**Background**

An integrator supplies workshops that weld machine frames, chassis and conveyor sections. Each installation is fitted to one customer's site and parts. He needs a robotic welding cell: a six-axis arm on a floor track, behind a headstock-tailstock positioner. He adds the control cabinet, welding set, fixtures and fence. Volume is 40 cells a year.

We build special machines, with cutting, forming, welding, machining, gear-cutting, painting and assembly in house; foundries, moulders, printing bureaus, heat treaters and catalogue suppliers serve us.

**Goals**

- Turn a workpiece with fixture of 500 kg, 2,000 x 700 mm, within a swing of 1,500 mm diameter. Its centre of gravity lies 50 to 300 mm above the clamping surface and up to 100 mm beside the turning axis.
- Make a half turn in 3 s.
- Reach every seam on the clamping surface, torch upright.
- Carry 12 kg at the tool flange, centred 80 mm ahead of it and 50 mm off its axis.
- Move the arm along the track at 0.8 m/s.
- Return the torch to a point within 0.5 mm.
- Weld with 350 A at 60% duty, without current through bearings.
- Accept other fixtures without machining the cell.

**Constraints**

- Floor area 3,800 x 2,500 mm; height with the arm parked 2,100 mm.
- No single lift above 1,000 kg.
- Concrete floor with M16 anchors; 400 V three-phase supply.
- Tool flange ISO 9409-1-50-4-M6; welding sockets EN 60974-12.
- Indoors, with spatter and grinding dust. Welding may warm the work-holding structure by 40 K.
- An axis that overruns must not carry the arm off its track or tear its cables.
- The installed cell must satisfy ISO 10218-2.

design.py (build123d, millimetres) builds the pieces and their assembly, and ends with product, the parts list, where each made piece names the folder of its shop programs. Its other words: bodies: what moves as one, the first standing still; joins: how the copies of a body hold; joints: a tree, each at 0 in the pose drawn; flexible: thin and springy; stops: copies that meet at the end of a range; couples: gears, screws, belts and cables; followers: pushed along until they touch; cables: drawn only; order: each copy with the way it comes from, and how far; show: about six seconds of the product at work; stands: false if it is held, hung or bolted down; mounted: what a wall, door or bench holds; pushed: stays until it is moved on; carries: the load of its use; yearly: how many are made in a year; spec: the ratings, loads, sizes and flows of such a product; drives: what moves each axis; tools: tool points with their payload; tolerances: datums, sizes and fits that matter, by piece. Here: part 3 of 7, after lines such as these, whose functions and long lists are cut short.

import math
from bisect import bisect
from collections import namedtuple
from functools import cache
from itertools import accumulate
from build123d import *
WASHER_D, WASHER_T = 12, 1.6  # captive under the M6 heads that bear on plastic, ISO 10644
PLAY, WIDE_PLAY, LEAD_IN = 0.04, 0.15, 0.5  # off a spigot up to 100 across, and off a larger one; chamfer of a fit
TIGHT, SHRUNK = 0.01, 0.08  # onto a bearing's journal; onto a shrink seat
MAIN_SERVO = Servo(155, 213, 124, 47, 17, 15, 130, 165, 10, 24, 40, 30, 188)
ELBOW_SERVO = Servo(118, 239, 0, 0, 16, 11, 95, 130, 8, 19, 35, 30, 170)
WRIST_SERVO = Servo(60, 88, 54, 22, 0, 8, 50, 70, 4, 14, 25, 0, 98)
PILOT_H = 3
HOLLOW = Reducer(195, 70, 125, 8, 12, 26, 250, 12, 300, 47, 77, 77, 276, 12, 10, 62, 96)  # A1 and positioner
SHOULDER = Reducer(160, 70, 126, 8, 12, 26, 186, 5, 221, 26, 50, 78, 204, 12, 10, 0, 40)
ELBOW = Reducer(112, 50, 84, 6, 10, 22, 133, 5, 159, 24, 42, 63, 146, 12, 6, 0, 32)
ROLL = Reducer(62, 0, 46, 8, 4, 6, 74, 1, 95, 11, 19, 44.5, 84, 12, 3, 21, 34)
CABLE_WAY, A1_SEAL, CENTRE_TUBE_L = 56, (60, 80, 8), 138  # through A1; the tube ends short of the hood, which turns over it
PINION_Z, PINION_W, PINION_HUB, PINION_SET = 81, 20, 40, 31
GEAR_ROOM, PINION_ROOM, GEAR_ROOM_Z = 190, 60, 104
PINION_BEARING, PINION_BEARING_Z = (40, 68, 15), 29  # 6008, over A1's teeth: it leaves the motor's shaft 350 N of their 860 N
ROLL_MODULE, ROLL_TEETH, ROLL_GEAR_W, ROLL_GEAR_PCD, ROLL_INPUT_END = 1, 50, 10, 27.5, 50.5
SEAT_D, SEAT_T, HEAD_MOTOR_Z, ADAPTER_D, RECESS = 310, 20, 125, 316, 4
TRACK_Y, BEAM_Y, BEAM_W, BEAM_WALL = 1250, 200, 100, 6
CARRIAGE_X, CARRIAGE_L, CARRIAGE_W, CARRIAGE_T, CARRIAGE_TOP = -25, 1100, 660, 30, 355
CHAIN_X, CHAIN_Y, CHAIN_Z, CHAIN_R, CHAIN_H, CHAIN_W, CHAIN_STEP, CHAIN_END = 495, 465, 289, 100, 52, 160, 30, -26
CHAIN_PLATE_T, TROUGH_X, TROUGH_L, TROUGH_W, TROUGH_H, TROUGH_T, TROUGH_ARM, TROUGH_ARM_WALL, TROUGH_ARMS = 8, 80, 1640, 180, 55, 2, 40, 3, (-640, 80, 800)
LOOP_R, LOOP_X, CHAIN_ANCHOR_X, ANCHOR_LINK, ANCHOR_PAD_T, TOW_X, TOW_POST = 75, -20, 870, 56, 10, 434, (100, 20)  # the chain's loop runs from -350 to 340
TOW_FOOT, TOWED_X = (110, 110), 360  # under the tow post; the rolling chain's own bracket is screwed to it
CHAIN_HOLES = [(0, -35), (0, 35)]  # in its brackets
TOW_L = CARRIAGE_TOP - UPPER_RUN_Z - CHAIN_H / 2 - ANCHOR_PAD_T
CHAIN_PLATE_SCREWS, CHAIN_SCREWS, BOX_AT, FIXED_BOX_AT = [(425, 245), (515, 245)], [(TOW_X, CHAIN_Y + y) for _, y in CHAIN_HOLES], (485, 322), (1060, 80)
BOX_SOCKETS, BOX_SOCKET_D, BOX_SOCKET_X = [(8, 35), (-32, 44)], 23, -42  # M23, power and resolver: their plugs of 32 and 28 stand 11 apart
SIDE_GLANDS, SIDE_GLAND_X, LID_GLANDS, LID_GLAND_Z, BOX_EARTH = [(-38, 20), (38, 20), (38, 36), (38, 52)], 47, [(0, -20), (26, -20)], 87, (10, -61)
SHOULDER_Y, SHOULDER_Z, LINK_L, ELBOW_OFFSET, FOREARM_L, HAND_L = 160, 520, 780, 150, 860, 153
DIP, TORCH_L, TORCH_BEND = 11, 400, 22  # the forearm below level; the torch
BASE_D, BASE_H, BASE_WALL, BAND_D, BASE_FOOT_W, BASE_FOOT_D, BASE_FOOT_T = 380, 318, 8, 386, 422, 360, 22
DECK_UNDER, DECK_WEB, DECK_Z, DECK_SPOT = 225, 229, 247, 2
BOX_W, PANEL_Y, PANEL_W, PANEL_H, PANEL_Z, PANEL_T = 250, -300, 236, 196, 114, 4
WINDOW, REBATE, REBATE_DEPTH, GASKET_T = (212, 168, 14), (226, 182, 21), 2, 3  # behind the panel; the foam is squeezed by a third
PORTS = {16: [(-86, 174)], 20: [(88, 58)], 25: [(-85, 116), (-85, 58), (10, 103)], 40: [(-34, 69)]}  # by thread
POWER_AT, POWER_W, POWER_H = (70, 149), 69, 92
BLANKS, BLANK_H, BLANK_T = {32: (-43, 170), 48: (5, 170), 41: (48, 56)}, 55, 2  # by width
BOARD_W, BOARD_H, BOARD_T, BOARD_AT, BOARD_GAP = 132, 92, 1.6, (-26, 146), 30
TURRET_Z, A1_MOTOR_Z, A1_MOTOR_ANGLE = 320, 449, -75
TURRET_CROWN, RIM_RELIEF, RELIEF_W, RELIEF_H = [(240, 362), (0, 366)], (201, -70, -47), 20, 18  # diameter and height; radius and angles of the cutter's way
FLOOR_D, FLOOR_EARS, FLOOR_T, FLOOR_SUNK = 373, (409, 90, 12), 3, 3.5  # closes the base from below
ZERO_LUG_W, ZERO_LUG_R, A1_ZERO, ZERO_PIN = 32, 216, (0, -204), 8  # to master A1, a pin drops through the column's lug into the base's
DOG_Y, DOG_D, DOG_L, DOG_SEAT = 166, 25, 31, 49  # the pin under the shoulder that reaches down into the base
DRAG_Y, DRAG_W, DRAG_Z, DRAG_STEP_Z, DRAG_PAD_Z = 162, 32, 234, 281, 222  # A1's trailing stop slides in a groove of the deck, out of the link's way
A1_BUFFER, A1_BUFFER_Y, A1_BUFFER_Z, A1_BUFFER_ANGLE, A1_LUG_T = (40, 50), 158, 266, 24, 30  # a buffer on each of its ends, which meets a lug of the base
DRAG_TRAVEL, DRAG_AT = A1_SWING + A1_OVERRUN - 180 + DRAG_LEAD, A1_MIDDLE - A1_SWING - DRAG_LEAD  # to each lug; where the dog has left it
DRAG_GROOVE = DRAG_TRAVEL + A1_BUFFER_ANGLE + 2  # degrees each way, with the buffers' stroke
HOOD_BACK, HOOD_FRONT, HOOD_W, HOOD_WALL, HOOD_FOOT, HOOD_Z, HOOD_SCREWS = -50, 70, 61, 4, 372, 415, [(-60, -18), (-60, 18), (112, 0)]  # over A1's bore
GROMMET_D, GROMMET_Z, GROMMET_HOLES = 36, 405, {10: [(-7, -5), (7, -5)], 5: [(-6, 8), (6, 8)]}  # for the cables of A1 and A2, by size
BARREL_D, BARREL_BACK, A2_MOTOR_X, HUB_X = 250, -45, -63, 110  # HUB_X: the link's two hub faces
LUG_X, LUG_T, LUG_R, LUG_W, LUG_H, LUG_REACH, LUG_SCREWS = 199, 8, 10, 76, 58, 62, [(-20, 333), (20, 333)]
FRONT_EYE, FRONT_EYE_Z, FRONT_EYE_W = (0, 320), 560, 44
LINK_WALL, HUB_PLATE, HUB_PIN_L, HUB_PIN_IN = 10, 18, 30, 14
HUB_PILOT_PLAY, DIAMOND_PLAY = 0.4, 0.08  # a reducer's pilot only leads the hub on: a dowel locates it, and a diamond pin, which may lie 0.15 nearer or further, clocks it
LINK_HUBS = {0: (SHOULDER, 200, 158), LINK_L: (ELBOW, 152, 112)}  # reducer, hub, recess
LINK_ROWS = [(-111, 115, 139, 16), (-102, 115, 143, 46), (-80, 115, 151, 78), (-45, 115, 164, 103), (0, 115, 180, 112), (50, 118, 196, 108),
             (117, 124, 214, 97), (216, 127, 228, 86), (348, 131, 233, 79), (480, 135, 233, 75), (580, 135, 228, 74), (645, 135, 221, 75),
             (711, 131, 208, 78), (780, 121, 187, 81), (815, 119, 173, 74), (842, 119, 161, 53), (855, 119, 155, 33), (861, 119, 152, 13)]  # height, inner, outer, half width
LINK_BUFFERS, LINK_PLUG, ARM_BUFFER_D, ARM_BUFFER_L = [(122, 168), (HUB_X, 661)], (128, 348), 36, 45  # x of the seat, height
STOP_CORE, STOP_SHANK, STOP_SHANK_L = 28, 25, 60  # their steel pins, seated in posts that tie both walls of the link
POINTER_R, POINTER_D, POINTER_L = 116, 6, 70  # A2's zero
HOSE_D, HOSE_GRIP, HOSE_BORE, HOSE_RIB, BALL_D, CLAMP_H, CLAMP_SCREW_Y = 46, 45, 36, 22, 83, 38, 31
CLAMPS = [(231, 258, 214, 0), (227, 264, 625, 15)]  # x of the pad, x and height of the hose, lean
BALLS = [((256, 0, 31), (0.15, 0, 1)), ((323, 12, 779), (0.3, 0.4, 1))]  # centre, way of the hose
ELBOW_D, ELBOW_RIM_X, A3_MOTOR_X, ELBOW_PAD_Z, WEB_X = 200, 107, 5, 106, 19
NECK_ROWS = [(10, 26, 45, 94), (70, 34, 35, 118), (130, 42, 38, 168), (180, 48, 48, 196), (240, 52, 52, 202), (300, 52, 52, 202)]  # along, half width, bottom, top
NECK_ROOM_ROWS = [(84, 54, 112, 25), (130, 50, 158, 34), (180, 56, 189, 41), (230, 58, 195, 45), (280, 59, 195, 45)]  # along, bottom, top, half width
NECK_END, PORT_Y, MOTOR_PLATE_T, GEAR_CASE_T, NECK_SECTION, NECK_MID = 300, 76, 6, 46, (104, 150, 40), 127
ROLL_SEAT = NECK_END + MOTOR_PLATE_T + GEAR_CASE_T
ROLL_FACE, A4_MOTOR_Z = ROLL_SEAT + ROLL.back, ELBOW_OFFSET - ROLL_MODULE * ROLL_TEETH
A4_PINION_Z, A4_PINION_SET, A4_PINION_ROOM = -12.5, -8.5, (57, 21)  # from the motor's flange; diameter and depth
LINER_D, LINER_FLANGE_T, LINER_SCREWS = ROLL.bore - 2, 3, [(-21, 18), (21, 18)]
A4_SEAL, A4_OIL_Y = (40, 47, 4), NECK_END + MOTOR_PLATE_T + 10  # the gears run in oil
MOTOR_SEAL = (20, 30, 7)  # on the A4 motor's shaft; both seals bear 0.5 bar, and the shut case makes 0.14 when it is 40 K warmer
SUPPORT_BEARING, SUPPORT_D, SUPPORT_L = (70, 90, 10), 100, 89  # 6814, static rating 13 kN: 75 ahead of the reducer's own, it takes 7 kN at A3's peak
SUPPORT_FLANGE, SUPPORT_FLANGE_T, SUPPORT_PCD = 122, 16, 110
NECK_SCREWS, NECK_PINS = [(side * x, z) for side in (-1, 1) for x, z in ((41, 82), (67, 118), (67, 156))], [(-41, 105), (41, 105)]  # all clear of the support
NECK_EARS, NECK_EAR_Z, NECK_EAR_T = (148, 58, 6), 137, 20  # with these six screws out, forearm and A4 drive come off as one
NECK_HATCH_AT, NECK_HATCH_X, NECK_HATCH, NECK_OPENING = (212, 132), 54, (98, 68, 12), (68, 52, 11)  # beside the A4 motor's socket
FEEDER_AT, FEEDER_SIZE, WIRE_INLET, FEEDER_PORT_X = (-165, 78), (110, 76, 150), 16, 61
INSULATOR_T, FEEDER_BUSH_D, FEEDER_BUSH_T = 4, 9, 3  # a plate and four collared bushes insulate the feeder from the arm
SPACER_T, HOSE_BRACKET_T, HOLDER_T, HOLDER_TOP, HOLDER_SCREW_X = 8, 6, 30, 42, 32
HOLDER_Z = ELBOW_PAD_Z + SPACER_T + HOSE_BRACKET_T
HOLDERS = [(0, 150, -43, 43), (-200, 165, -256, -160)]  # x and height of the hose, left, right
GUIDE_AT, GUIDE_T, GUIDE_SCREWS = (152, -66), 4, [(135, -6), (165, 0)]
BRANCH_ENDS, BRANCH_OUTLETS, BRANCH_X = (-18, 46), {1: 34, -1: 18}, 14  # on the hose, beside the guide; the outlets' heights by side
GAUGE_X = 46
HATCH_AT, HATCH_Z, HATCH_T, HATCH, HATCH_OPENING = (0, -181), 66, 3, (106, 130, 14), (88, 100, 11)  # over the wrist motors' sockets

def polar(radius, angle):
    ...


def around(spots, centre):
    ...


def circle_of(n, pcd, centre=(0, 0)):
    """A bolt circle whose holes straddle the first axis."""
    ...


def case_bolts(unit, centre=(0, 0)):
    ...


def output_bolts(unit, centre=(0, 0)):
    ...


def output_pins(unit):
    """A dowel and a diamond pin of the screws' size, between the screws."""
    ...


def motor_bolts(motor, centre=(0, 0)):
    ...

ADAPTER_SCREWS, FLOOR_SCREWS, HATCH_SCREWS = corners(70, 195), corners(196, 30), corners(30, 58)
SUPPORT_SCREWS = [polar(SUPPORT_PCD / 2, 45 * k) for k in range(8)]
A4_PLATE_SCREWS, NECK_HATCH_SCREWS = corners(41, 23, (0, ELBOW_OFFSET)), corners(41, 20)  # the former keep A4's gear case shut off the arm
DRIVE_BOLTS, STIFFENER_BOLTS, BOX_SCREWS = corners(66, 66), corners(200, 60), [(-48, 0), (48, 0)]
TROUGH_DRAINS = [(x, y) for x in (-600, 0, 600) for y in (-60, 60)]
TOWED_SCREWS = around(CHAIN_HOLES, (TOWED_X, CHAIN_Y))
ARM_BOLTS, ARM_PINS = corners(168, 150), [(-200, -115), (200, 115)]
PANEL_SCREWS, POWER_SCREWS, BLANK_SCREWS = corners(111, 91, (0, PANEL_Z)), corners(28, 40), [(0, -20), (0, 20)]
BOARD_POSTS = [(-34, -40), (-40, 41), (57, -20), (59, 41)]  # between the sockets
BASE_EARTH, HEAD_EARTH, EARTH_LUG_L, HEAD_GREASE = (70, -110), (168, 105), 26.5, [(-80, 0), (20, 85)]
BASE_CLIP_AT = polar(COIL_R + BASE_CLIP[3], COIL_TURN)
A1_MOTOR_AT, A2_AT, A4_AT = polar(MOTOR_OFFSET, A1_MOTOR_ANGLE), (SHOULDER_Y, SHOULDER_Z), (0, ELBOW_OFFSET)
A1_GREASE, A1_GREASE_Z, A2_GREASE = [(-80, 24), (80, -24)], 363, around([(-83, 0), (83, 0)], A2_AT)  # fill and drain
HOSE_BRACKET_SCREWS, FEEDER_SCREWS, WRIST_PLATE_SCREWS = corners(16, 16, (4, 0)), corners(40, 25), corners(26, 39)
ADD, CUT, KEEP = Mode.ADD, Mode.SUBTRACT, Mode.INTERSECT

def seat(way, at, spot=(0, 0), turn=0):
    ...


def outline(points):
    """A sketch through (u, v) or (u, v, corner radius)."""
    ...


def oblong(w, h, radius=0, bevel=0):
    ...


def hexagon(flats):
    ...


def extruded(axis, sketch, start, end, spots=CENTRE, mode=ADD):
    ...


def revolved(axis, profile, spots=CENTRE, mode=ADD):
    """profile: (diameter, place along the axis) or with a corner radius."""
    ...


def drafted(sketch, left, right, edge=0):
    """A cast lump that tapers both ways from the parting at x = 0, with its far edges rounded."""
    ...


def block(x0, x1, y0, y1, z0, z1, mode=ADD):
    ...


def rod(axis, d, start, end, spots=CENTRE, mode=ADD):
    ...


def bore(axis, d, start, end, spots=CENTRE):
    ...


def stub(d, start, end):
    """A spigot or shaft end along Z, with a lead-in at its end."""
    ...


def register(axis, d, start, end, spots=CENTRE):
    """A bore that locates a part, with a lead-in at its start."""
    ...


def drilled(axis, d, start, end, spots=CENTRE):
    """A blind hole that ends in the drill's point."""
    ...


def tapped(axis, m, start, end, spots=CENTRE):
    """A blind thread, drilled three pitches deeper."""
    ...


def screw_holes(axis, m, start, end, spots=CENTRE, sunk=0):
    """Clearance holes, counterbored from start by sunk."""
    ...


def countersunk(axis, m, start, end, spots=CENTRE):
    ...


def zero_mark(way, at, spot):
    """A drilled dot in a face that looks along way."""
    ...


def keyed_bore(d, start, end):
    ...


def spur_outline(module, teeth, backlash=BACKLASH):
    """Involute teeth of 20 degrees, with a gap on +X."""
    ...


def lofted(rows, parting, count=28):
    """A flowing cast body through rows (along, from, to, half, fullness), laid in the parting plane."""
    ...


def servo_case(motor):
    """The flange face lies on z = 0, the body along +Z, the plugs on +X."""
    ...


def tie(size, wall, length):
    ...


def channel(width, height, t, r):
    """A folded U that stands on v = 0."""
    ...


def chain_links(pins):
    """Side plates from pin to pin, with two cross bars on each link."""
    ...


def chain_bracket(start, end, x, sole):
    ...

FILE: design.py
def make_cable_chain():
    """The rolling chain, from its towed end: a plain C, so that its back stops carry the upper run, 715 long at most"""
    loop = LOOP_X - CARRIAGE_X - TOWED_X
    with BuildPart() as chain:
        chain_links([(loop * k / 7, 0) for k in range(7)] + around([polar(LOOP_R, 90 + 36 * k) for k in range(6)], (loop, -LOOP_R)))
        chain_bracket(-15, 15, 0, CHAIN_H / 2 - 8)
    return chain.part


ANCHOR_SOLE = ANCHOR_PAD_T - CHAIN_H / 2


def make_chain_anchor():
    with BuildPart() as anchor:  # the chain's fixed end
        chain_links([(-ANCHOR_LINK, 0), (0, 0)])
        block(-15, 15, 1 - CHAIN_W / 2, CHAIN_W / 2 - 1, ANCHOR_SOLE, ANCHOR_SOLE + 8)
        screw_holes("Z", 6, ANCHOR_SOLE + 8, ANCHOR_SOLE, CHAIN_HOLES)
    return anchor.part


def make_anchor_pad():
    with BuildPart() as pad:
        extruded("Z", oblong(30, TOW_POST[0], 3), 0, ANCHOR_PAD_T)
        bore("Z", 6, 0, ANCHOR_PAD_T, CHAIN_HOLES)
    return pad.part


def make_tow_post():
    with BuildPart() as post:
        extruded("X", oblong(*TOW_POST), 0, TOW_L)
        for end, floor in ((0, 19), (TOW_L, TOW_L - 19)):
            tapped("X", 6, end, floor, [(y - CHAIN_Y, 0) for _, y in CHAIN_SCREWS])
    return post.part


def make_tow_foot():
    with BuildPart() as foot:
        extruded("Z", oblong(*TOW_FOOT, 5), 0, ANCHOR_PAD_T, [((TOW_X + TOWED_X) / 2, CHAIN_Y)])
        screw_holes("Z", 6, 0, ANCHOR_PAD_T, CHAIN_SCREWS)
        bore("Z", 6, 0, ANCHOR_PAD_T, TOWED_SCREWS)
    return foot.part


def make_chain_plate():
    with BuildPart() as plate:
        extruded("Z", outline([(410, 230, 5), (543, 230, 5), (543, 376, 5), (460, 376, 5), (460, CHAIN_Y + 55, 5), (410, CHAIN_Y + 55, 5)]), 0, CHAIN_PLATE_T)
        screw_holes("Z", 8, CHAIN_PLATE_T, 0, CHAIN_PLATE_SCREWS)
        screw_holes("Z", 6, CHAIN_PLATE_T, 0, CHAIN_SCREWS)
        bore("Z", 6, 0, CHAIN_PLATE_T, around([*BOX_SCREWS, BOX_EARTH], BOX_AT))
    return plate.part


def make_box_plate():
    with BuildPart() as plate:
        extruded("Z", oblong(120, 124, 5), 0, CHAIN_PLATE_T, [(0, -12)])
        bore("Z", 6, 0, CHAIN_PLATE_T, [*BOX_SCREWS, BOX_EARTH])
    return plate.part


@cache
def make_junction_box():
    with BuildPart() as box:
        extruded("Z", oblong(110, 30, 5), 0, 4)
        extruded("Z", oblong(78, 100, 6), 0, 62)
        extruded("Z", oblong(80, 102, 7), 62, 75)
        rod("X", BOX_SOCKET_D, BOX_SOCKET_X, 0, BOX_SOCKETS)
        rod("X", 12, -SIDE_GLAND_X, SIDE_GLAND_X, SIDE_GLANDS)
        rod("Z", 20, 62, LID_GLAND_Z, LID_GLANDS)
        screw_holes("Z", 6, 4, 0, BOX_SCREWS)
    return box.part


def make_trough():
    with BuildPart() as trough:
        extruded("X", channel(TROUGH_W, TROUGH_H, TROUGH_T, TROUGH_T), -TROUGH_L / 2, TROUGH_L / 2)
        screw_holes("Z", 6, TROUGH_T, 0, TROUGH_DRAINS)
    return trough.part


TROUGH_ARM_L = CHAIN_Y - TROUGH_W / 2 - BEAM_Y - BEAM_W / 2


@cache
def make_trough_arm():
    return tie(TROUGH_ARM, TROUGH_ARM_WALL, TROUGH_ARM_L)


# ================================================================ arm: base
@cache
def base_skin():
    w, d = BASE_FOOT_W / 2, BASE_FOOT_D / 2
    with BuildPart() as skin:
        extruded("Z", outline([(0, -d - 4), (w, 1 - d, 30), (w, d - 1, 30), (0, d + 4), (-w, d - 1, 30), (-w, 1 - d, 30)]), 0, 2 * BASE_FOOT_T)
        extruded("Y", outline([(-w - 1, 0), (w + 1, 0), (w + 1, BASE_FOOT_T + 1), (0, BASE_FOOT_T + 6), (-w - 1, BASE_FOOT_T + 1)]), -BASE_D, BASE_D, mode=KEEP)
        revolved("Z", [(0, 0), (BASE_D, 0), (BASE_D, 280), (BAND_D, 283), (BAND_D, 304), (BASE_D, 307), (BASE_D, BASE_H), (0, BASE_H)])
        drafted(outline([(-120, 7), (PANEL_Y - 4, 7), (PANEL_Y - 4, 220), (-255, 260, 12), (-120, 260)]), -BOX_W / 2, BOX_W / 2, 5)  # connector box
        block(-BOX_W, BOX_W, PANEL_Y - 10, PANEL_Y, 0, BASE_H, CUT)
        drafted(outline([(-120, 245), (-204, 245), (-204, 284, 8), (-120, 284)]), 2 - BOX_W / 2, BOX_W / 2 - 2, 3)
        drafted(outline([(-185, 250), (-ZERO_LUG_R, 250), (-ZERO_LUG_R, BASE_H - 4, 6), (-185, BASE_H - 4)]), -ZERO_LUG_W / 2, ZERO_LUG_W / 2, 3)  # mastering lug
    return skin.part

@cache
def base_room():
    inside = BASE_D - 2 * BASE_WALL
    with BuildPart() as attic:
        extruded("X", outline([(-120, 205), (PANEL_Y + 19, 205), (PANEL_Y + 19, 223), (-250, 248, 6), (-120, 248)]), BASE_WALL - BOX_W / 2, BOX_W / 2 - BASE_WALL)
        extruded("Z", oblong(40, 60, 5), 240, 275, [(-92, -160), (92, -160)])
        bore("Z", BASE_D, 0, BASE_H)
    with BuildPart() as room:
        revolved("Z", [(0, -10), (inside, -10), (inside, DECK_WEB, 10), (170, DECK_WEB), (160, DECK_UNDER), (HOLLOW.pilot - 6, DECK_UNDER), (HOLLOW.pilot - 6, DECK_Z),
                       (HOLLOW.out_d + 3, DECK_Z), (HOLLOW.out_d + 15, DECK_Z - 5), (inside, DECK_Z - 5, 10), (inside, BASE_H + 10), (0, BASE_H + 10)])
        extruded("X", outline([(-100, 19), (PANEL_Y + 18, 19, 6), (PANEL_Y + 18, 218, 6), (-100, 218)]), BASE_WALL - BOX_W / 2, BOX_W / 2 - BASE_WALL)
        add(attic.part)
        extruded("Y", oblong(*WINDOW), PANEL_Y - 10, PANEL_Y + 20, [(0, PANEL_Z)])
        extruded("Z", drag_arc(DRAG_GROOVE, DRAG_W + 20), DRAG_PAD_Z, DRAG_Z, [(0, DRAG_Y)], CUT)  # the deck is thicker under the groove
        for side in (-1, 1):  # the buffers' lugs, tied to deck and wall
            with Locations(Rot(0, 0, -side * (DRAG_TRAVEL + A1_BUFFER_ANGLE))):
                extruded("Z", oblong(A1_LUG_T, 56, 6), DRAG_Z, DRAG_STEP_Z, [(side * (A1_BUFFER[1] + A1_LUG_T) / 2, DRAG_Y)], CUT)
    return room.part


def drag_arc(half, width):
    """A slot that curves about A1, half degrees to each side of its middle."""
    with BuildSketch(mode=Mode.PRIVATE) as plan:
        with BuildLine(mode=Mode.PRIVATE):
            path = CenterArc((0, -DRAG_Y), DRAG_Y, 90 - half, 2 * half)
        SlotArc(path, width)
    return plan.sketch


BASE_POCKETS = [(x, 271) for x in (-88, -50, 50, 88)]
BASE_POCKET, BASE_POCKET_Y, SPOT_FACE = (32, 17, 8.4), -197, 36


def floor_plan(room):
    w, d, r = FLOOR_EARS
    with BuildSketch(mode=Mode.PRIVATE) as plan:
        Circle(FLOOR_D / 2 + room)
        RectangleRounded(w + 2 * room, d + 2 * room, r + room)
    return plan.sketch


def make_base():
    with BuildPart() as base:
        add(base_skin())
        add(base_room(), mode=CUT)
        register("Z", HOLLOW.pilot, DECK_Z, DECK_UNDER)
        screw_holes("Z", HOLLOW.out_m, DECK_UNDER, DECK_Z, output_bolts(HOLLOW), sunk=DECK_SPOT)
        bore("Z", SPOT_FACE, BASE_FOOT_T, 2 * BASE_FOOT_T, ARM_BOLTS)
        screw_holes("Z", 16, BASE_FOOT_T, 0, ARM_BOLTS)
        bore("Z", 10, 0, 2 * BASE_FOOT_T, ARM_PINS)
        tapped("Y", 5, PANEL_Y, PANEL_Y + 10, PANEL_SCREWS)
        extruded("Y", oblong(*REBATE), PANEL_Y, PANEL_Y + REBATE_DEPTH, [(0, PANEL_Z)], CUT)
        bore("Z", 6, DECK_UNDER, DECK_Z, [BASE_EARTH, BASE_CLIP_AT])
        extruded("Y", oblong(*BASE_POCKET), -210, BASE_POCKET_Y, BASE_POCKETS, CUT)
        extruded("Z", floor_plan(0.5), 0, FLOOR_SUNK, mode=CUT)
        tapped("Z", 4, FLOOR_SUNK, FLOOR_SUNK + 10, FLOOR_SCREWS)
        extruded("Z", drag_arc(DRAG_GROOVE, DRAG_W), DRAG_Z, A1_BUFFER_Z, [(0, DRAG_Y)], CUT)
        drilled("Z", ZERO_PIN, BASE_H, BASE_H - 20, [A1_ZERO])  # H7
    return base.part


def make_base_floor():
    with BuildPart() as floor:
        extruded("Z", floor_plan(0), 0, FLOOR_T)
        countersunk("Z", 4, FLOOR_T, 0, FLOOR_SCREWS)
    return floor.part


DRAG_ENDS = [Pos(0, -DRAG_Y, -DRAG_Z) * Rot(0, 0, -side * A1_BUFFER_ANGLE) * seat(out, -side * A1_BUFFER[1] / 2, (A1_BUFFER_Y, A1_BUFFER_Z))
             for side, out in ((1, "+X"), (-1, "-X"))]


def make_drag_stop():
    """Greased, and kept in its groove by the column's underside."""
    height = TURRET_Z - 1 - DRAG_Z
    with BuildPart() as stop:
        extruded("Z", drag_arc(A1_BUFFER_ANGLE, DRAG_W - 0.2), 0, height)
        bore("Z", HOLLOW.flange + 6, DRAG_STEP_Z - DRAG_Z, height, [(0, -DRAG_Y)])  # clears the reducer's flange and screws
        with Locations(*DRAG_ENDS):
            block(-height, height, -height, height, 0, height, CUT)
            tapped("Z", 10, 0, -18)
    return stop.part


def make_a1_dog():
    """Tempered to 750 MPa"""
    d = DOG_D + 3 * TIGHT
    with BuildPart() as dog:
        revolved("Z", [(0, -DOG_L), (DOG_D - 2, -DOG_L), (d, 1 - DOG_L), (d, DOG_SEAT - 2), (DOG_D - 2, DOG_SEAT), (0, DOG_SEAT)])
    return dog.part


def make_centre_tube():
    """Stands still in A1: it keeps the cables off the spinning input, and with the column's seal shuts the grease in"""
    seat_d, top, d = HOLLOW.pilot + SHRUNK, DECK_Z - DECK_UNDER - RECESS, A1_SEAL[0]
    with BuildPart() as tube:
        revolved("Z", [(CABLE_WAY + 10, -4), (76, -4), (76, 0), (seat_d, 0), (seat_d, top - 1), (seat_d - 2, top), (d, top), (d, CENTRE_TUBE_L - 2), (d - 1.4, CENTRE_TUBE_L),
                       (CABLE_WAY + 1.4, CENTRE_TUBE_L), (CABLE_WAY, CENTRE_TUBE_L - 2), (CABLE_WAY, 8)])
    return tube.part


def make_panel_gasket():
    with BuildPart() as gasket:
        extruded("Z", oblong(REBATE[0] - 1, REBATE[1] - 1, REBATE[2]), 0, GASKET_T, [(0, PANEL_Z)])
        extruded("Z", oblong(*WINDOW), 0, GASKET_T, [(0, PANEL_Z)], CUT)
    return gasket.part


def make_connector_panel():
    """Its outside lies on z = 0."""
    with BuildPart() as panel:
        extruded("Z", oblong(PANEL_W, PANEL_H, 6), -PANEL_T, 0, [(0, PANEL_Z)])
        screw_holes("Z", 5, 0, -PANEL_T, PANEL_SCREWS)
        for thread, spots in PORTS.items():
            bore("Z", thread + 0.4, -PANEL_T, 0, spots)
        extruded("Z", oblong(46, 66, 3), -PANEL_T, 0, [POWER_AT], CUT)
        bore("Z", 4, -PANEL_T, 0, around(POWER_SCREWS, POWER_AT))
        for width, at in BLANKS.items():
            extruded("Z", oblong(width - 10, 22, 2), -PANEL_T, 0, [at], CUT)
            bore("Z", 3, -PANEL_T, 0, around(BLANK_SCREWS, at))
        bore("Z", 3, -PANEL_T, 0, around(BOARD_POSTS, BOARD_AT))
    return panel.part


def blanking_plate(width):
    w, h = width / 2, BLANK_H / 2 + 1
    with BuildPart() as blank:
        extruded("Z", outline([(0, -h, 8), (w, -16, 4), (w, 16, 4), (0, h, 8), (-w, 16, 4), (-w, -16, 4)]), 0, BLANK_T)
        screw_holes("Z", 3, BLANK_T, 0, BLANK_SCREWS)
    return blank.part


def make_narrow_blank():
    return blanking_plate(min(BLANKS))


def make_middle_blank():
    return blanking_plate(sorted(BLANKS)[1])


def make_wide_blank():
    return blanking_plate(max(BLANKS))


@cache
def make_port_tag():
    with BuildPart() as tag:
        extruded("Z", oblong(25, 11, 3), 0, 1)
    return tag.part


def make_power_socket():
    with BuildPart() as socket:
        extruded("Z", oblong(POWER_W, POWER_H, 7), 0, 4)
        extruded("Z", oblong(54, 70, 6), 4, 26)
        extruded("Z", oblong(45, 65, 3), -20, 0)
        extruded("Z", oblong(48, 64, 4), 10, 26, mode=CUT)
        for d, columns in ((2.5, (-19, -11, -3, 5)), (1.6, (13, 19))):  # a row for each motor: three phases and earth, and the brake's pair
            rod("Z", d, 10, 22, [(x, 9 * (k - 2.5)) for x in columns for k in range(6)])
        screw_holes("Z", 4, 4, 0, POWER_SCREWS)
    return socket.part


@cache
def make_board_standoff():
    with BuildPart() as standoff:
        extruded("Z", hexagon(5.5), 0, BOARD_GAP)
        rod("Z", 3, -PANEL_T, 0)
        bore("Z", 3, BOARD_GAP - 8, BOARD_GAP)
    return standoff.part


def make_resolver_board():
    """Seen from its parts, which look into the base"""
    with BuildPart() as board:
        extruded("Z", oblong(BOARD_W, BOARD_H), 0, BOARD_T)
        bore("Z", 3.2, 0, BOARD_T, [(u, -v) for u, v in BOARD_POSTS])
    return board.part


# ================================================================ arm: rotating column
A2_SEAT_X, A1_SEAL_Z = HUB_X - SHOULDER.back, DECK_Z + GEAR_ROOM_Z + A1_SEAL[2] + LEAD_IN
PINION_SEAT_Z = DECK_Z + PINION_Z + PINION_BEARING_Z + PINION_BEARING[2] + 1
PINION_SEAT_FLOOR = PINION_SEAT_Z - PINION_BEARING[2] - 3  # the outer ring floats: the motor locates the pinion
POINTER_AT, RELIEF_ENDS = (SHOULDER_Y, SHOULDER_Z + POINTER_R), [polar(RIM_RELIEF[0], angle) for angle in RIM_RELIEF[1:]]


@cache
def turret_skin():
    x, y = A1_MOTOR_AT
    pad = MAIN_SERVO.side / 2 - 1.5
    with BuildPart() as skin:
        revolved("Z", [(0, TURRET_Z), (BAND_D, TURRET_Z), (BAND_D, 345, 5), (300, 353, 30), (*TURRET_CROWN[0], 30), TURRET_CROWN[1]])
        drafted(outline([(y - pad, 338, 10), (y + pad, 338, 10), (y + pad, A1_MOTOR_Z + 20), (y - pad, A1_MOTOR_Z + 20)]), x - pad, x + pad, 6)  # A1 motor's tower
        block(-BAND_D, BAND_D, -BAND_D, 0, A1_MOTOR_Z, SHOULDER_Z, CUT)
        drafted(outline([(48, 335), (182, 335, 15), (258, 450), (48, 480)]), -32, 46, 6)  # web under the shoulder
        revolved("X", [(0, BARREL_BACK), (BARREL_D - 3, BARREL_BACK, 12), (BARREL_D, 0), (BARREL_D - 4, A2_SEAT_X), (0, A2_SEAT_X)], [A2_AT])
        drafted(Pos(*A2_AT) * oblong(2 * pad - 4, 2 * pad - 4, 14), A2_MOTOR_X, 5)
        drafted(Pos(0, 334) * oblong(LUG_W + 16, 36, 8), -LUG_X, LUG_X)  # pads of the lifting lugs
        drafted(Pos(185, 356) * oblong(42, 30, 6), -5, 100, 2)  # A2 stops, beyond its range
        drafted(Pos(11, 466) * oblong(54, 24, 6), -5, 100, 2)
        drafted(outline([(-10, 456, 5), (70, 456), (50, 524), (-10, 486, 5)]), -3, 52, 2)  # its rib
        eye = FRONT_EYE[1] + FRONT_EYE_W / 2
        drafted(outline([(265, 470), (eye, FRONT_EYE_Z - 44, 10), (eye, FRONT_EYE_Z + 2, 3), (265, FRONT_EYE_Z + 2)]), -FRONT_EYE_W / 2, FRONT_EYE_W / 2, 2)  # boss of the eye
        drafted(outline([(-180, TURRET_Z - 10), (-ZERO_LUG_R, TURRET_Z - 10), (-ZERO_LUG_R, 342, 6), (-180, 342)]), -ZERO_LUG_W / 2, ZERO_LUG_W / 2, 3)  # mastering lug
        block(-BAND_D, BAND_D, -BAND_D, BAND_D, 0, TURRET_Z, CUT)
    return skin.part


@cache
def a1_gear_room():
    roof = DECK_Z + GEAR_ROOM_Z
    with BuildPart() as room:
        revolved("Z", [(0, TURRET_Z - 10), (GEAR_ROOM, TURRET_Z - 10), (GEAR_ROOM, roof, 3), (CABLE_WAY, roof), (CABLE_WAY, roof + 25), (0, roof + 25)])
        revolved("Z", [(0, TURRET_Z - 10), (PINION_ROOM, TURRET_Z - 10), (PINION_ROOM, PINION_SEAT_Z + 2), (MAIN_SERVO.pilot - 8, PINION_SEAT_Z + 12, 8), (MAIN_SERVO.pilot - 8, A1_MOTOR_Z + 10), (0, A1_MOTOR_Z + 10)], [A1_MOTOR_AT])
    return room.part


@cache
def a2_grease_room():
    back, neck = BARREL_BACK + 12, MAIN_SERVO.pilot - 8
    with BuildPart() as room:
        revolved("X", [(0, A2_MOTOR_X - 3), (neck, A2_MOTOR_X - 3), (neck, back), (220, back, 10), (220, 22, 6), (SHOULDER.body - 6, 32), (SHOULDER.body - 6, A2_SEAT_X + 3), (0, A2_SEAT_X + 3)], [A2_AT])
    return room.part


def make_rotating_column():
    face, roof = DECK_Z + HOLLOW.length, DECK_Z + GEAR_ROOM_Z
    with BuildPart() as column:
        add(turret_skin())
        add([a1_gear_room(), a2_grease_room()], mode=CUT)
        register("Z", HOLLOW.flange, TURRET_Z, face)
        register("Z", A1_SEAL[1], roof, A1_SEAL_Z)
        bore("Z", HOLLOW.bore, roof, roof + 17)
        with Locations(Rot(0, 0, A1_MOTOR_ANGLE)):
            tapped("Z", HOLLOW.m, face, face + 18, case_bolts(HOLLOW))
        register("Z", MAIN_SERVO.pilot, A1_MOTOR_Z, A1_MOTOR_Z - RECESS, [A1_MOTOR_AT])
        tapped("Z", MAIN_SERVO.m, A1_MOTOR_Z, A1_MOTOR_Z - 18, motor_bolts(MAIN_SERVO, A1_MOTOR_AT))
        bore("Z", 10, face, A1_GREASE_Z + 5, A1_GREASE)
        bore("Z", PINION_BEARING[1] + 10, PINION_SEAT_Z, PINION_SEAT_Z + 10, [A1_MOTOR_AT])
        register("Z", PINION_BEARING[1], PINION_SEAT_Z, PINION_SEAT_FLOOR, [A1_MOTOR_AT])
        bore("Z", 6, face, HOOD_FOOT, HOOD_SCREWS[:2])
        tapped("Z", 6, HOOD_FOOT, roof, HOOD_SCREWS[2:])
        bore("Z", ZERO_PIN, TURRET_Z, roof, [A1_ZERO])  # H7
        with BuildSketch(Plane.XY.offset(TURRET_Z)):  # relief in the rim
            SlotCenterPoint((Vector(RELIEF_ENDS[0]) + Vector(RELIEF_ENDS[1])) / 2, RELIEF_ENDS[0], RELIEF_W)
        extrude(amount=RELIEF_H, mode=CUT)
        drilled("X", POINTER_D, A2_SEAT_X, A2_SEAT_X - 13, [POINTER_AT])
        register("X", SHOULDER.body, A2_SEAT_X, 20, [A2_AT])
        tapped("X", SHOULDER.m, A2_SEAT_X, A2_SEAT_X - 19, case_bolts(SHOULDER, A2_AT))
        register("X", MAIN_SERVO.pilot, A2_MOTOR_X, A2_MOTOR_X + RECESS, [A2_AT])
        tapped("X", MAIN_SERVO.m, A2_MOTOR_X, A2_MOTOR_X + 18, motor_bolts(MAIN_SERVO, A2_AT))
        bore("X", 10, BARREL_BACK, 0, A2_GREASE)
        drilled("Z", DOG_D, TURRET_Z, TURRET_Z + DOG_SEAT + 2, [(0, DOG_Y)])  # H7
        bore("Z", SPOT_FACE, FRONT_EYE_Z, FRONT_EYE_Z + 5, [FRONT_EYE])
        tapped("Z", 16, FRONT_EYE_Z, FRONT_EYE_Z - 30, [FRONT_EYE])
        for side in (-1, 1):
            tapped("X", 8, side * LUG_X, side * (LUG_X - 15), LUG_SCREWS)
    return column.part


def make_harness_hood():
    """Shuts A1's bore and turns the harness into the hose, whose last groove its rib catches"""
    top, half, crown = HOOD_Z + HOOD_W / 2, HOOD_W / 2, TURRET_CROWN[0][1]
    with BuildPart() as hood:
        extruded("Y", outline([(HOOD_BACK, crown), (HOOD_FRONT, crown), (HOOD_FRONT, top, 3), (HOOD_BACK, top, 16)]), -half, half)
        extruded("Z", oblong(40, HOOD_W - 2, 8), crown, HOOD_FOOT, [(HOOD_BACK, 0)])
        extruded("Z", oblong(60, 28, 10), crown, HOOD_FOOT, [(HOOD_SCREWS[2][0] - 22, 0)])
        revolved("Z", [(0, crown), *TURRET_CROWN], mode=CUT)
        extruded("Y", outline([(HOOD_BACK + HOOD_WALL, crown), (HOOD_FRONT - 20, crown), (HOOD_FRONT - 20, top - HOOD_WALL), (HOOD_BACK + HOOD_WALL, top - HOOD_WALL, 12)]),
                 HOOD_WALL - half, half - HOOD_WALL, mode=CUT)
        socket = [(0, 21), (HOSE_BORE + 4, 21), (HOSE_BORE + 4, 16), (HOSE_D + 0.4, 16), (HOSE_D + 0.4, 8), (HOSE_D - 2, 8), (HOSE_D + 2, 0), (0, 0)]
        revolved("X", [(d, HOOD_FRONT - deep) for d, deep in socket], [(0, HOOD_Z)], CUT)
        bore("X", GROMMET_D, HOOD_BACK, HOOD_BACK + HOOD_WALL, [(0, GROMMET_Z)])
        screw_holes("Z", 6, HOOD_FOOT, crown, HOOD_SCREWS)
    return hood.part


def make_hood_grommet():
    with BuildPart() as grommet:
        revolved("Z", [(0, -3), (GROMMET_D + 6, -3, 1), (GROMMET_D + 6, 0), (GROMMET_D, 0), (GROMMET_D, HOOD_WALL), (GROMMET_D + 3, HOOD_WALL), (GROMMET_D - 2, HOOD_WALL + 4), (0, HOOD_WALL + 4)])
        for d, spots in GROMMET_HOLES.items():
            bore("Z", d, -3, HOOD_WALL + 4, spots)
    return grommet.part


LUG_EYE = (LUG_REACH - 18, 0)


@cache
def make_lifting_lug():
    with BuildPart() as lug:
        extruded("Y", outline([(0, 0), (LUG_T, 0), (LUG_T, LUG_H - LUG_T, LUG_R), (LUG_REACH, LUG_H - LUG_T), (LUG_REACH, LUG_H), (0, LUG_H, LUG_R + LUG_T)]), -LUG_W / 2, LUG_W / 2)
        countersunk("X", 8, LUG_T, 0, around(LUG_SCREWS, (0, -TURRET_Z)))
        bore("Z", 18, LUG_H - LUG_T, LUG_H, [LUG_EYE])
    return lug.part


# ================================================================ arm: link
LINK_PARTING = Plane((0, 0, 0), (0, 0, 1), (0, 1, 0))
HUB_FLOOR = HUB_X + HUB_PLATE


def cap_posts(z):
    r = LINK_HUBS[z][0].out_pcd / 2
    return [(-r, z), (r, z)]


def clamp_screws(z):
    return [(-CLAMP_SCREW_Y, z), (CLAMP_SCREW_Y, z)]


@cache
def link_loft():
    return lofted([(*row, 3.5) for row in LINK_ROWS], LINK_PARTING, 44)


def link_bosses(mode):
    """Seats of the buffers, the core plug and the hose clamps; they stand into the hollow too."""
    for x, z in LINK_BUFFERS:
        revolved("X", [(0, x), (38, x), (44, 140), (42, 213), (0, 213)], [(0, z)], mode)
    x, z = LINK_PLUG
    revolved("X", [(0, x), (38, x), (44, 140), (30, 154), (0, 156)], [(0, z)], mode)
    for x, _, z, _ in CLAMPS:
        extruded("X", outline([(0, -20), (41, -17, 12), (41, 17, 12), (0, 20), (-41, 17, 12), (-41, -17, 12)]), x - 21, x, [(0, z)], mode)


@cache
def link_skin():
    with BuildPart() as skin:
        add(link_loft())
        for z, (_, hub, _) in LINK_HUBS.items():
            rod("X", hub, HUB_X, 139 if z else 131, [(0, z)])
        link_bosses(ADD)
        revolved("X", [(0, 122), (40, 122), (43, 133, 6), (64, 137), (0, 137)], [(0, LINK_BUFFERS[1][1])])  # blend round the upper buffer's seat
    return skin.part


@cache
def link_room():
    rows = [(z, max(inner + LINK_WALL, HUB_FLOOR + 5), outer - LINK_WALL, half - LINK_WALL, 3.5) for z, inner, outer, half in LINK_ROWS if 0 <= z <= LINK_L]
    with BuildPart() as room:
        add(lofted(rows, LINK_PARTING, 20))
        for z, (_, _, recess) in LINK_HUBS.items():
            with Locations(Pos(0, 0, z) * Rot(90 if z else -90, 0, 0)):
                rod("X", recess, HUB_FLOOR, 225)
        link_bosses(CUT)
    return room.part


def make_link():
    with BuildPart() as link:
        add(link_skin())
        add(link_room(), mode=CUT)
        for z, (unit, _, _) in LINK_HUBS.items():
            register("X", unit.pilot + HUB_PILOT_PLAY, HUB_X, HUB_FLOOR, [(0, z)])
            screw_holes("X", unit.out_m, HUB_FLOOR, HUB_X, output_bolts(unit, (0, z)))
            tapped("X", 5, HUB_FLOOR, HUB_FLOOR - 11, cap_posts(z))
            bore("X", unit.out_m, HUB_FLOOR, HUB_X, [(u, z - v) for u, v in output_pins(unit)])  # H7
        for x, z in LINK_BUFFERS:
            drilled("X", STOP_SHANK, x, x + STOP_SHANK_L + 3, [(0, z)])  # H7
        bore("X", 16, LINK_PLUG[0], 160, [(0, LINK_PLUG[1])])
        zero_mark("-X", 124, (0, POINTER_R))
        for x, _, z, _ in CLAMPS:
            tapped("X", 6, x, x - 12, clamp_screws(z))
    return link.part


def hub_cap(z):
    """Closes a hub's recess flush with the link's flank."""
    with BuildPart() as hollow:
        add(Pos(-3, 0, 0) * link_loft())
        rod("X", 15, HUB_FLOOR, 240, cap_posts(z), CUT)
    with BuildPart() as cap:
        rod("X", LINK_HUBS[z][2] - 3, HUB_FLOOR, 230, [(0, z)])
        add(link_loft(), mode=KEEP)
        add(hollow.part, mode=CUT)
        screw_holes("X", 5, 240, HUB_FLOOR, cap_posts(z), sunk=240 - HUB_FLOOR - 8)
    return cap.part


def make_shoulder_cap():
    return hub_cap(0)


def make_elbow_cap():
    return hub_cap(LINK_L)


# ================================================================ arm: dress hose
def straight_through(centre, way, half):
    return [tuple(Vector(centre) + Vector(way).normalized() * k * half) for k in (-1, 0, 1)]


LINK_HOSE = [(200, -50, -80), (229, -12, -42), *straight_through(*BALLS[0], 30), *straight_through((258, 0, 214), (0, 0, 1), 40), (258, 0, 400), (257, 0, 560),
             *straight_through((264, 0, 625), (*polar(1, 75)[:1], 0, polar(1, 75)[1]), 20), (293, -4, 703), *straight_through(*BALLS[1], 30),
             (328, 72, 829), (295, 135, 817), (230, 168, 803), (160, 172, 800)]
ELBOW_HOSE = [(-8, *GUIDE_AT), (-22, *GUIDE_AT), (-40, *GUIDE_AT), (-100, 152, -54), (-170, 150, -12), (-218, 140, 58), (-235, 118, 118), (-215, 68, 159),
              *straight_through((-200, 0, 165), (0, -1, 0), 20), (-175, -88, 163), (-100, -122, 158), (-25, -88, 152), *straight_through((0, 0, 150), (0, 1, 0), 20),
              *[tuple((Rot(-DIP, 0, 0) * Pos(0, PORT_Y + k, ELBOW_OFFSET)).position) for k in (-20, 0, 14)]]


def corrugated(points):
    """Conduit along a spline, ribbed outside."""
    path = Edge.make_spline([Vector(p) for p in points])
    ribs = round(path.length / HOSE_RIB)
    marks = [((k + part) / ribs, d) for k in range(ribs) for part, d in ((0, HOSE_D), (0.7, HOSE_D), (0.85, HOSE_D - 4))] + [(1, HOSE_D)]
    across, planes = Vector(0.3, 0.5, 0.8), []
    for at, _ in marks:
        way = path.tangent_at(at)
        across = (across - way * across.dot(way)).normalized()
        planes.append(Plane(path.position_at(at), across, way))
    with BuildPart() as hose:
        add(Solid.make_loft([Wire.make_circle(d / 2, plane) for plane, (_, d) in zip(planes, marks)], ruled=True))
        add(Solid.make_loft([Wire.make_circle(HOSE_BORE / 2, plane) for plane in (planes[0].offset(-1), *planes[3:-1:3], planes[-1].offset(1))], ruled=True), mode=CUT)
    return hose.part


def clamp_half(k, outer):
    """Saddle or strap of a hose clamp on the link, about the hose."""
    pad, hose, _, lean = CLAMPS[k]
    with BuildPart() as half:
        with Locations(Rot(0, lean, 0)):
            extruded("Z", outline([(-50, -40), (16, -40, 4), (33, -16, 8), (33, 16, 8), (16, 40, 4), (-50, 40)]), -CLAMP_H / 2, CLAMP_H / 2)
            bore("Z", HOSE_GRIP, -CLAMP_H, CLAMP_H)
            bore("Z", 3, -CLAMP_H, CLAMP_H, [(x, y) for x in (-16, -5, 6) for y in (-40, 40)])  # ribbed flanks
        block(*((0, 60) if outer else (pad - hose, 0)), -60, 60, -60, 60, KEEP)
        screw_holes("X", 6, 60, -60, clamp_screws(0))
        bore("X", WASHER_D + 0.6, clamp_seat(k) - WASHER_T, 60, clamp_screws(0))
    return half.part


def clamp_seat(k):
    """Leaves 10 mm of a clamp's screw for the link."""
    return 45 - (CLAMPS[k][1] - CLAMPS[k][0])


def make_lower_saddle():
    return clamp_half(0, False)


def make_lower_strap():
    return clamp_half(0, True)


def make_upper_saddle():
    return clamp_half(1, False)


def make_upper_strap():
    return clamp_half(1, True)


@cache
def make_ball_half():
    """Two of these close round the hose; each takes one screw and one nut."""
    with BuildPart() as half:
        Sphere(BALL_D / 2)
        revolved("Z", [(0, -45), (HOSE_D + 8, -45), (HOSE_GRIP, -15), (HOSE_GRIP, 15), (HOSE_D + 8, 45), (0, 45)], mode=CUT)
        block(-BALL_D, -0.3, -BALL_D, BALL_D, -32, 32, KEEP)
        screw_holes("X", 4, -40, 0, [(CLAMP_SCREW_Y, 0)], sunk=34)
        screw_holes("X", 4, -40, 0, [(-CLAMP_SCREW_Y, 0)])
        extruded("X", hexagon(7.3), -40, -6, [(-CLAMP_SCREW_Y, 0)], CUT)
    return half.part


def holder_screws(k):
    return [(HOLDERS[k][0] + side * HOLDER_SCREW_X, 0) for side in (-1, 1)]


def holder_half(k, upper):
    x, z, left, right = HOLDERS[k]
    with BuildPart() as half:
        extruded("Y", outline([(left, HOLDER_Z), (right, HOLDER_Z), (right, z + HOLDER_TOP, 6), (left, z + HOLDER_TOP, 6)]), -HOLDER_T / 2, HOLDER_T / 2)
        revolved("Y", [(0, -20), (58, -20), (58, -18), (72, -18), (72, 18), (58, 18), (58, 20), (0, 20)], [(x, z)])
        bore("Y", HOSE_GRIP, -HOLDER_T, HOLDER_T, [(x, z)])
        block(left, right, -HOLDER_T, HOLDER_T, *((z, z + HOLDER_TOP) if upper else (HOLDER_Z, z)), KEEP)
        screw_holes("Z", 6, z + HOLDER_TOP, HOLDER_Z, holder_screws(k))
        bore("Z", WASHER_D + 0.6, HOLDER_SEAT - WASHER_T, z + HOLDER_TOP, holder_screws(k))
    return half.part


HOLDER_SEAT = HOLDER_Z + 64.5


def make_middle_holder():
    return holder_half(0, False)


def make_middle_holder_top():
    return holder_half(0, True)


def make_outer_holder():
    return holder_half(1, False)


def make_outer_holder_top():
    return holder_half(1, True)


def make_bracket_spacer():
    with BuildPart() as spacer:
        extruded("Z", oblong(103, 60, 5), 0, SPACER_T, [(-1.5, 0)])
        screw_holes("Z", 6, SPACER_T, 0, HOSE_BRACKET_SCREWS)
    return spacer.part


def make_hose_bracket():
    left = HOLDERS[1][2]
    with BuildPart() as bracket:
        extruded("Z", outline([(left, -22, 5), (50, -32, 5), (50, 32, 5), (left, 22, 5)]), 0, HOSE_BRACKET_T)
        countersunk("Z", 6, HOSE_BRACKET_T, 0, HOSE_BRACKET_SCREWS)
        bore("Z", 6, 0, HOSE_BRACKET_T, holder_screws(0) + holder_screws(1))
    return bracket.part


def make_hose_guide():
    y, z = GUIDE_AT
    with BuildPart() as guide:
        extruded("Z", outline([(y - 36, z - 41, 30), (y + 36, z - 41, 30), (y + 24, 9, 6), (y - 27, 3, 6)]), 0, GUIDE_T)
        bore("Z", HOSE_D + 1, 0, GUIDE_T, [GUIDE_AT])
        screw_holes("Z", 6, GUIDE_T, 0, GUIDE_SCREWS)
    return guide.part


def make_hose_branch():
    """Joins the two lengths of hose; the feeder's lines leave ahead and A3's behind, through foam seals"""
    with BuildPart() as branch:
        rod("X", HOSE_D + 10, *BRANCH_ENDS)
        for side, high in BRANCH_OUTLETS.items():
            extruded("Y", oblong(46, high + 6, 9), 0, side * (HOSE_D / 2 + 7), [(BRANCH_X, 0)])
            extruded("Y", oblong(40, high, 6), 0, side * HOSE_D, [(BRANCH_X, 0)], CUT)
        bore("X", HOSE_GRIP, *BRANCH_ENDS)
    return branch.part


# ================================================================ arm: elbow; Y runs along the forearm
LEVEL = Rot(DIP, 0, 0)
NECK_PARTING = Plane((0, 0, 0), (0, 1, 0), (1, 0, 0))
A3_SEAT_X = HUB_X - ELBOW.back


@cache
def elbow_skin():
    with BuildPart() as skin:
        revolved("X", [(0, -40), (ELBOW_D - 2.4, -40), (ELBOW_D, 0), (ELBOW_D - 3, 54), (ELBOW_D - 6, 55), (ELBOW_D - 9, ELBOW_RIM_X), (0, ELBOW_RIM_X)])
        with Locations(LEVEL):
            extruded("Y", outline([(-31, 110), (-60, 110), (-60, -110), (-6, -110)]), -ELBOW_D, ELBOW_D, mode=CUT)  # the slanted cheek
        fillet(skin.faces().filter_by(GeomType.PLANE).sort_by(Axis.X)[0].edges(), 5)
        add(lofted([(y, low, high, half, 3.2) for y, half, low, high in NECK_ROWS], NECK_PARTING, 16))
        revolved("Y", [(0, PORT_Y), (HOSE_D - 8, PORT_Y), (HOSE_D + 16, PORT_Y + 6, 4), (HOSE_D + 16, 180), (0, 180)], [A4_AT])
        drafted(Pos(*NECK_HATCH_AT) * oblong(NECK_HATCH[0] + 4, NECK_HATCH[1] + 4, NECK_HATCH[2] + 2), -5, NECK_HATCH_X)  # pad of the hatch
        drafted(Pos(NECK_END, NECK_EAR_Z) * oblong(2 * NECK_EAR_T, NECK_EARS[1] + 4, 5), -NECK_EARS[0] / 2, NECK_EARS[0] / 2, 2)
        block(-ELBOW_D, ELBOW_D, NECK_END, NECK_END + 2 * NECK_EAR_T, 0, 2 * NECK_MID, CUT)
        with Locations(LEVEL):
            drafted(outline([(40, -84), (245, 22), (40, 60)]), -WEB_X, WEB_X, 4)  # web under the neck
            drafted(Pos(0, ELBOW_PAD_Z - 12) * oblong(60, 28), -24, 46)
            block(-40, 60, -36, 36, ELBOW_PAD_Z, ELBOW_PAD_Z + 10, CUT)
            drafted(Rot(0, 0, 7.5) * Pos(108, 0) * oblong(44, 50, 8), -5, 100, 3)  # A3 stop, beyond its range
    return skin.part


@cache
def neck_room():
    with BuildPart() as room:
        add(lofted([(*row, 3.2) for row in NECK_ROOM_ROWS], NECK_PARTING, 12))
        rod("Y", HOSE_D - 6, PORT_Y - 3, 185, [A4_AT])
        extruded("Y", oblong(66, 112, 8), NECK_END - 30, NECK_END + 3, [(0, 123)])
    return room.part


@cache
def a3_grease_room():
    with BuildPart() as room:
        revolved("X", [(0, A3_MOTOR_X - 3), (84, A3_MOTOR_X - 3), (84, 31), (178, 31, 5), (178, 44, 5), (ELBOW.body - 6, 44), (ELBOW.body - 6, A3_SEAT_X + 3), (ELBOW.flange, A3_SEAT_X + 3),
                       (ELBOW.flange, ELBOW_RIM_X + 3), (0, ELBOW_RIM_X + 3)])
    return room.part


MOTOR_POCKET = (ELBOW_SERVO.side + 4, ELBOW_SERVO.side + 4, 11)

def make_elbow_housing():
    with BuildPart() as housing:
        add(elbow_skin())
        add([neck_room(), a3_grease_room()], mode=CUT)
        bore("X", ELBOW.flange + 6, A3_SEAT_X, ELBOW_RIM_X)
        register("X", ELBOW.body, A3_SEAT_X, HUB_X - ELBOW.length - 2)
        tapped("X", ELBOW.m, A3_SEAT_X, A3_SEAT_X - 14, case_bolts(ELBOW))
        register("X", ELBOW_SERVO.pilot, A3_MOTOR_X, A3_MOTOR_X + RECESS)
        bore("Y", HOSE_D, PORT_Y, PORT_Y + 16, [A4_AT])
        tapped("Y", 5, NECK_END, NECK_END - 13, NECK_SCREWS[::3])
        bore("Y", 5, NECK_END, NECK_END - NECK_EAR_T, NECK_SCREWS[1:3] + NECK_SCREWS[4:])
        extruded("X", oblong(*NECK_OPENING), NECK_HATCH_X, NECK_HATCH_X - 24, [NECK_HATCH_AT], CUT)
        bore("X", 4, NECK_HATCH_X, NECK_HATCH_X - 24, around(NECK_HATCH_SCREWS, NECK_HATCH_AT))
        drilled("Y", 5.1, NECK_END, NECK_END - 11, NECK_PINS)  # the A4 drive slides on and off with its dowels
        with Locations(LEVEL):
            extruded("X", oblong(*MOTOR_POCKET), -60, A3_MOTOR_X, mode=CUT)
            tapped("X", ELBOW_SERVO.m, A3_MOTOR_X, A3_MOTOR_X + 16, motor_bolts(ELBOW_SERVO))
            tapped("Z", 6, ELBOW_PAD_Z, ELBOW_PAD_Z - 13, HOSE_BRACKET_SCREWS)
            tapped("X", 6, -WEB_X, 15 - WEB_X, GUIDE_SCREWS)
            tapped("Z", 8, -ELBOW_D / 2, 14 - ELBOW_D / 2, [(GAUGE_X, 0)])
        with Locations(*[LEVEL * at for at in A3_GREASE]):
            bore("Z", 10, -50, 5)
    return housing.part


A3_GREASE = [Rot(angle, 0, 0) * seat("-Y", 1.5 - ELBOW_D / 2, (38, 0)) for angle in (135, 240)]  # inlet below and outlet above


def make_neck_hatch():
    with BuildPart() as cover:
        extruded("Z", oblong(*NECK_HATCH), 0, HATCH_T)
        screw_holes("Z", 4, HATCH_T, 0, NECK_HATCH_SCREWS)
    return cover.part


def make_a4_motor():
    with BuildPart() as case:  # its nose holds an oil seal
        add(servo_case(WRIST_SERVO))
        register("Z", MOTOR_SEAL[1], -PILOT_H, MOTOR_SEAL[2] - PILOT_H)
    return case.part


def make_gauge_cartridge():
    with BuildPart() as gauge:  # at A3's zero its axis meets the point of the link's buffer
        extruded("Z", hexagon(17), 0, 12)
        revolved("Z", [(0, -9), (8, -9), (8, 12), (15, 12), (15, 20), (1, 26), (0, 26)])
    return gauge.part


def make_a4_motor_plate():
    """Its wing carries the wire feeder"""
    with BuildPart() as plate:
        extruded("Z", oblong(*NECK_SECTION), 0, MOTOR_PLATE_T, [(0, NECK_MID)])
        extruded("Z", oblong(*NECK_EARS), 0, MOTOR_PLATE_T, [(0, NECK_EAR_Z)])
        x, z = FEEDER_AT
        extruded("Z", outline([(0, 60), (0, 125), (x - 55, z + 36, 8), (x - 55, z - 36, 8), (x + 55, z - 36, 20)]), 0, MOTOR_PLATE_T)
        register("Z", WRIST_SERVO.pilot, MOTOR_PLATE_T, 0, [(0, A4_MOTOR_Z)])
        bore("Z", A4_SEAL[1], 0, MOTOR_PLATE_T, [A4_AT])  # H8
        bore("Z", 3, 0, MOTOR_PLATE_T, around(LINER_SCREWS, A4_AT))
        bore("Z", 5, 0, MOTOR_PLATE_T, NECK_PINS)  # the dowels keep the gears' centres 50 apart
        bore("Z", WIRE_INLET + 12, 0, MOTOR_PLATE_T, [FEEDER_AT])
        bore("Z", WRIST_SERVO.m, 0, MOTOR_PLATE_T, motor_bolts(WRIST_SERVO, (0, A4_MOTOR_Z)))
        screw_holes("Z", 5, MOTOR_PLATE_T, 0, NECK_SCREWS)
        countersunk("Z", 5, MOTOR_PLATE_T, 0, A4_PLATE_SCREWS)
        bore("Z", FEEDER_BUSH_D + 0.2, 0, MOTOR_PLATE_T, around(FEEDER_SCREWS, FEEDER_AT))
    return plate.part


def make_a4_liner():
    """Stands still in A4 and keeps the cables off the spinning input"""
    inside, end = LINER_D - 3, NECK_END - ROLL_FACE - 6
    with BuildPart() as liner:
        extruded("Z", oblong(52, 42, 5), 0, LINER_FLANGE_T, [(0, 2.5)])
        bore("Z", 28, 0, LINER_FLANGE_T)
        revolved("Z", [(inside, LINER_FLANGE_T, 2.5), (30, LINER_FLANGE_T), (30, 0), (LINER_D, 0), (LINER_D, end), (inside, end, 0.5)])
        screw_holes("Z", 3, LINER_FLANGE_T, 0, LINER_SCREWS)
    return liner.part


A4_OIL_PORTS = {"+Z": ELBOW_OFFSET + SUPPORT_FLANGE / 2 - 1, "-Z": NECK_MID - NECK_SECTION[1] / 2}  # fill and drain


def make_a4_gear_case():
    back = ROLL_SEAT - GEAR_CASE_T
    with BuildPart() as case:
        with BuildSketch(Plane.XZ.offset(-ROLL_SEAT)) as plan:
            with Locations((0, NECK_MID)):
                RectangleRounded(*NECK_SECTION)
            with Locations(A4_AT):
                Circle(SUPPORT_FLANGE / 2)
            with Locations((0, NECK_EAR_Z)):
                RectangleRounded(*NECK_EARS)
            fillet([v for v in plan.vertices() if abs(abs(v.Y - NECK_EAR_Z) - NECK_EARS[1] / 2) < 0.1 and abs(v.X) < SUPPORT_FLANGE / 2], 10.5)
        extrude(amount=GEAR_CASE_T)
        bore("Z", 10, 0, ELBOW_OFFSET + SUPPORT_FLANGE, [(0, A4_OIL_Y)])
        tapped("Y", 5, ROLL_SEAT, ROLL_SEAT - 16, around(SUPPORT_SCREWS, A4_AT))
        register("Y", ROLL.body, ROLL_SEAT, back, [A4_AT])
        bore("Y", A4_PINION_ROOM[0], back, back + A4_PINION_ROOM[1], [(0, A4_MOTOR_Z)])
        screw_holes("Y", 5, ROLL_SEAT, back, NECK_SCREWS, sunk=12)
        drilled("Y", 5, back, back + 11, NECK_PINS)
        tapped("Y", 5, back, back + 12, A4_PLATE_SCREWS)
        tapped("Y", ROLL.m, ROLL_SEAT, ROLL_SEAT - 9, case_bolts(ROLL, A4_AT))
    return case.part


def make_a4_support():
    """Centred on the reducer's flange, it holds the forearm's second bearing, which centres the forearm"""
    seat_d = SUPPORT_BEARING[1] + PLAY  # the outer ring finds its place and is bonded there, or it would creep in the warm aluminium
    with BuildPart() as support:
        revolved("Z", [(ROLL.flange + 1, 0), (SUPPORT_FLANGE, 0), (SUPPORT_FLANGE, SUPPORT_FLANGE_T - 1), (SUPPORT_FLANGE - 2, SUPPORT_FLANGE_T), (SUPPORT_D, SUPPORT_FLANGE_T),
                       (SUPPORT_D, SUPPORT_L - 1), (SUPPORT_D - 2, SUPPORT_L), (seat_d + 1, SUPPORT_L), (seat_d, SUPPORT_L - 0.5), (seat_d, 12), (ROLL.flange, 12), (ROLL.flange, 0.5)])
        screw_holes("Z", 5, SUPPORT_FLANGE_T, 0, SUPPORT_SCREWS)
        zero_mark("-Y", -SUPPORT_D / 2, (0, SUPPORT_L - 4))
    return support.part


def make_a4_wheel():
    hub, back, end = A4_SEAL[0], ROLL_GEAR_W - 2, ROLL_FACE - ROLL_INPUT_END - NECK_END - 1
    with BuildPart() as wheel:
        extruded("Z", spur_outline(ROLL_MODULE, ROLL_TEETH), -2, back)
        revolved("Z", [(hub - 5, back), (hub, back), (hub, end - 1.5), (hub - 1, end), (hub - 5, end)])  # the seal runs here
        bore("Z", ROLL.in_d, -2, 0)
        bore("Z", ROLL.bore, 0, ROLL_GEAR_W)
        screw_holes("Z", 3, ROLL_GEAR_W, 0, circle_of(6, ROLL_GEAR_PCD))
    return wheel.part


def make_a4_pinion():
    with BuildPart() as pinion:
        extruded("Z", spur_outline(ROLL_MODULE, ROLL_TEETH), A4_PINION_Z - ROLL_GEAR_W, A4_PINION_Z)
        rod("Z", 26, A4_PINION_Z, -RECESS)
        keyed_bore(WRIST_SERVO.shaft, -WRIST_SERVO.shaft_l, 0)
        bore("Y", 4, 0, 20, [(0, A4_PINION_SET)])
    return pinion.part


def make_feeder_insulator():
    w, h, _ = FEEDER_SIZE
    with BuildPart() as plate:
        extruded("Z", oblong(w + 6, h + 6, 13), 0, INSULATOR_T)
        bore("Z", WIRE_INLET + 1, 0, INSULATOR_T)
        bore("Z", FEEDER_BUSH_D + 0.4, 0, INSULATOR_T, FEEDER_SCREWS)
    return plate.part


@cache
def make_feeder_bush():
    with BuildPart() as bush:
        rod("Z", 16, 0, FEEDER_BUSH_T)
        stub(FEEDER_BUSH_D, 0, 1 - MOTOR_PLATE_T - INSULATOR_T)
        bore("Z", 6.2, -MOTOR_PLATE_T - INSULATOR_T, FEEDER_BUSH_T)
    return bush.part
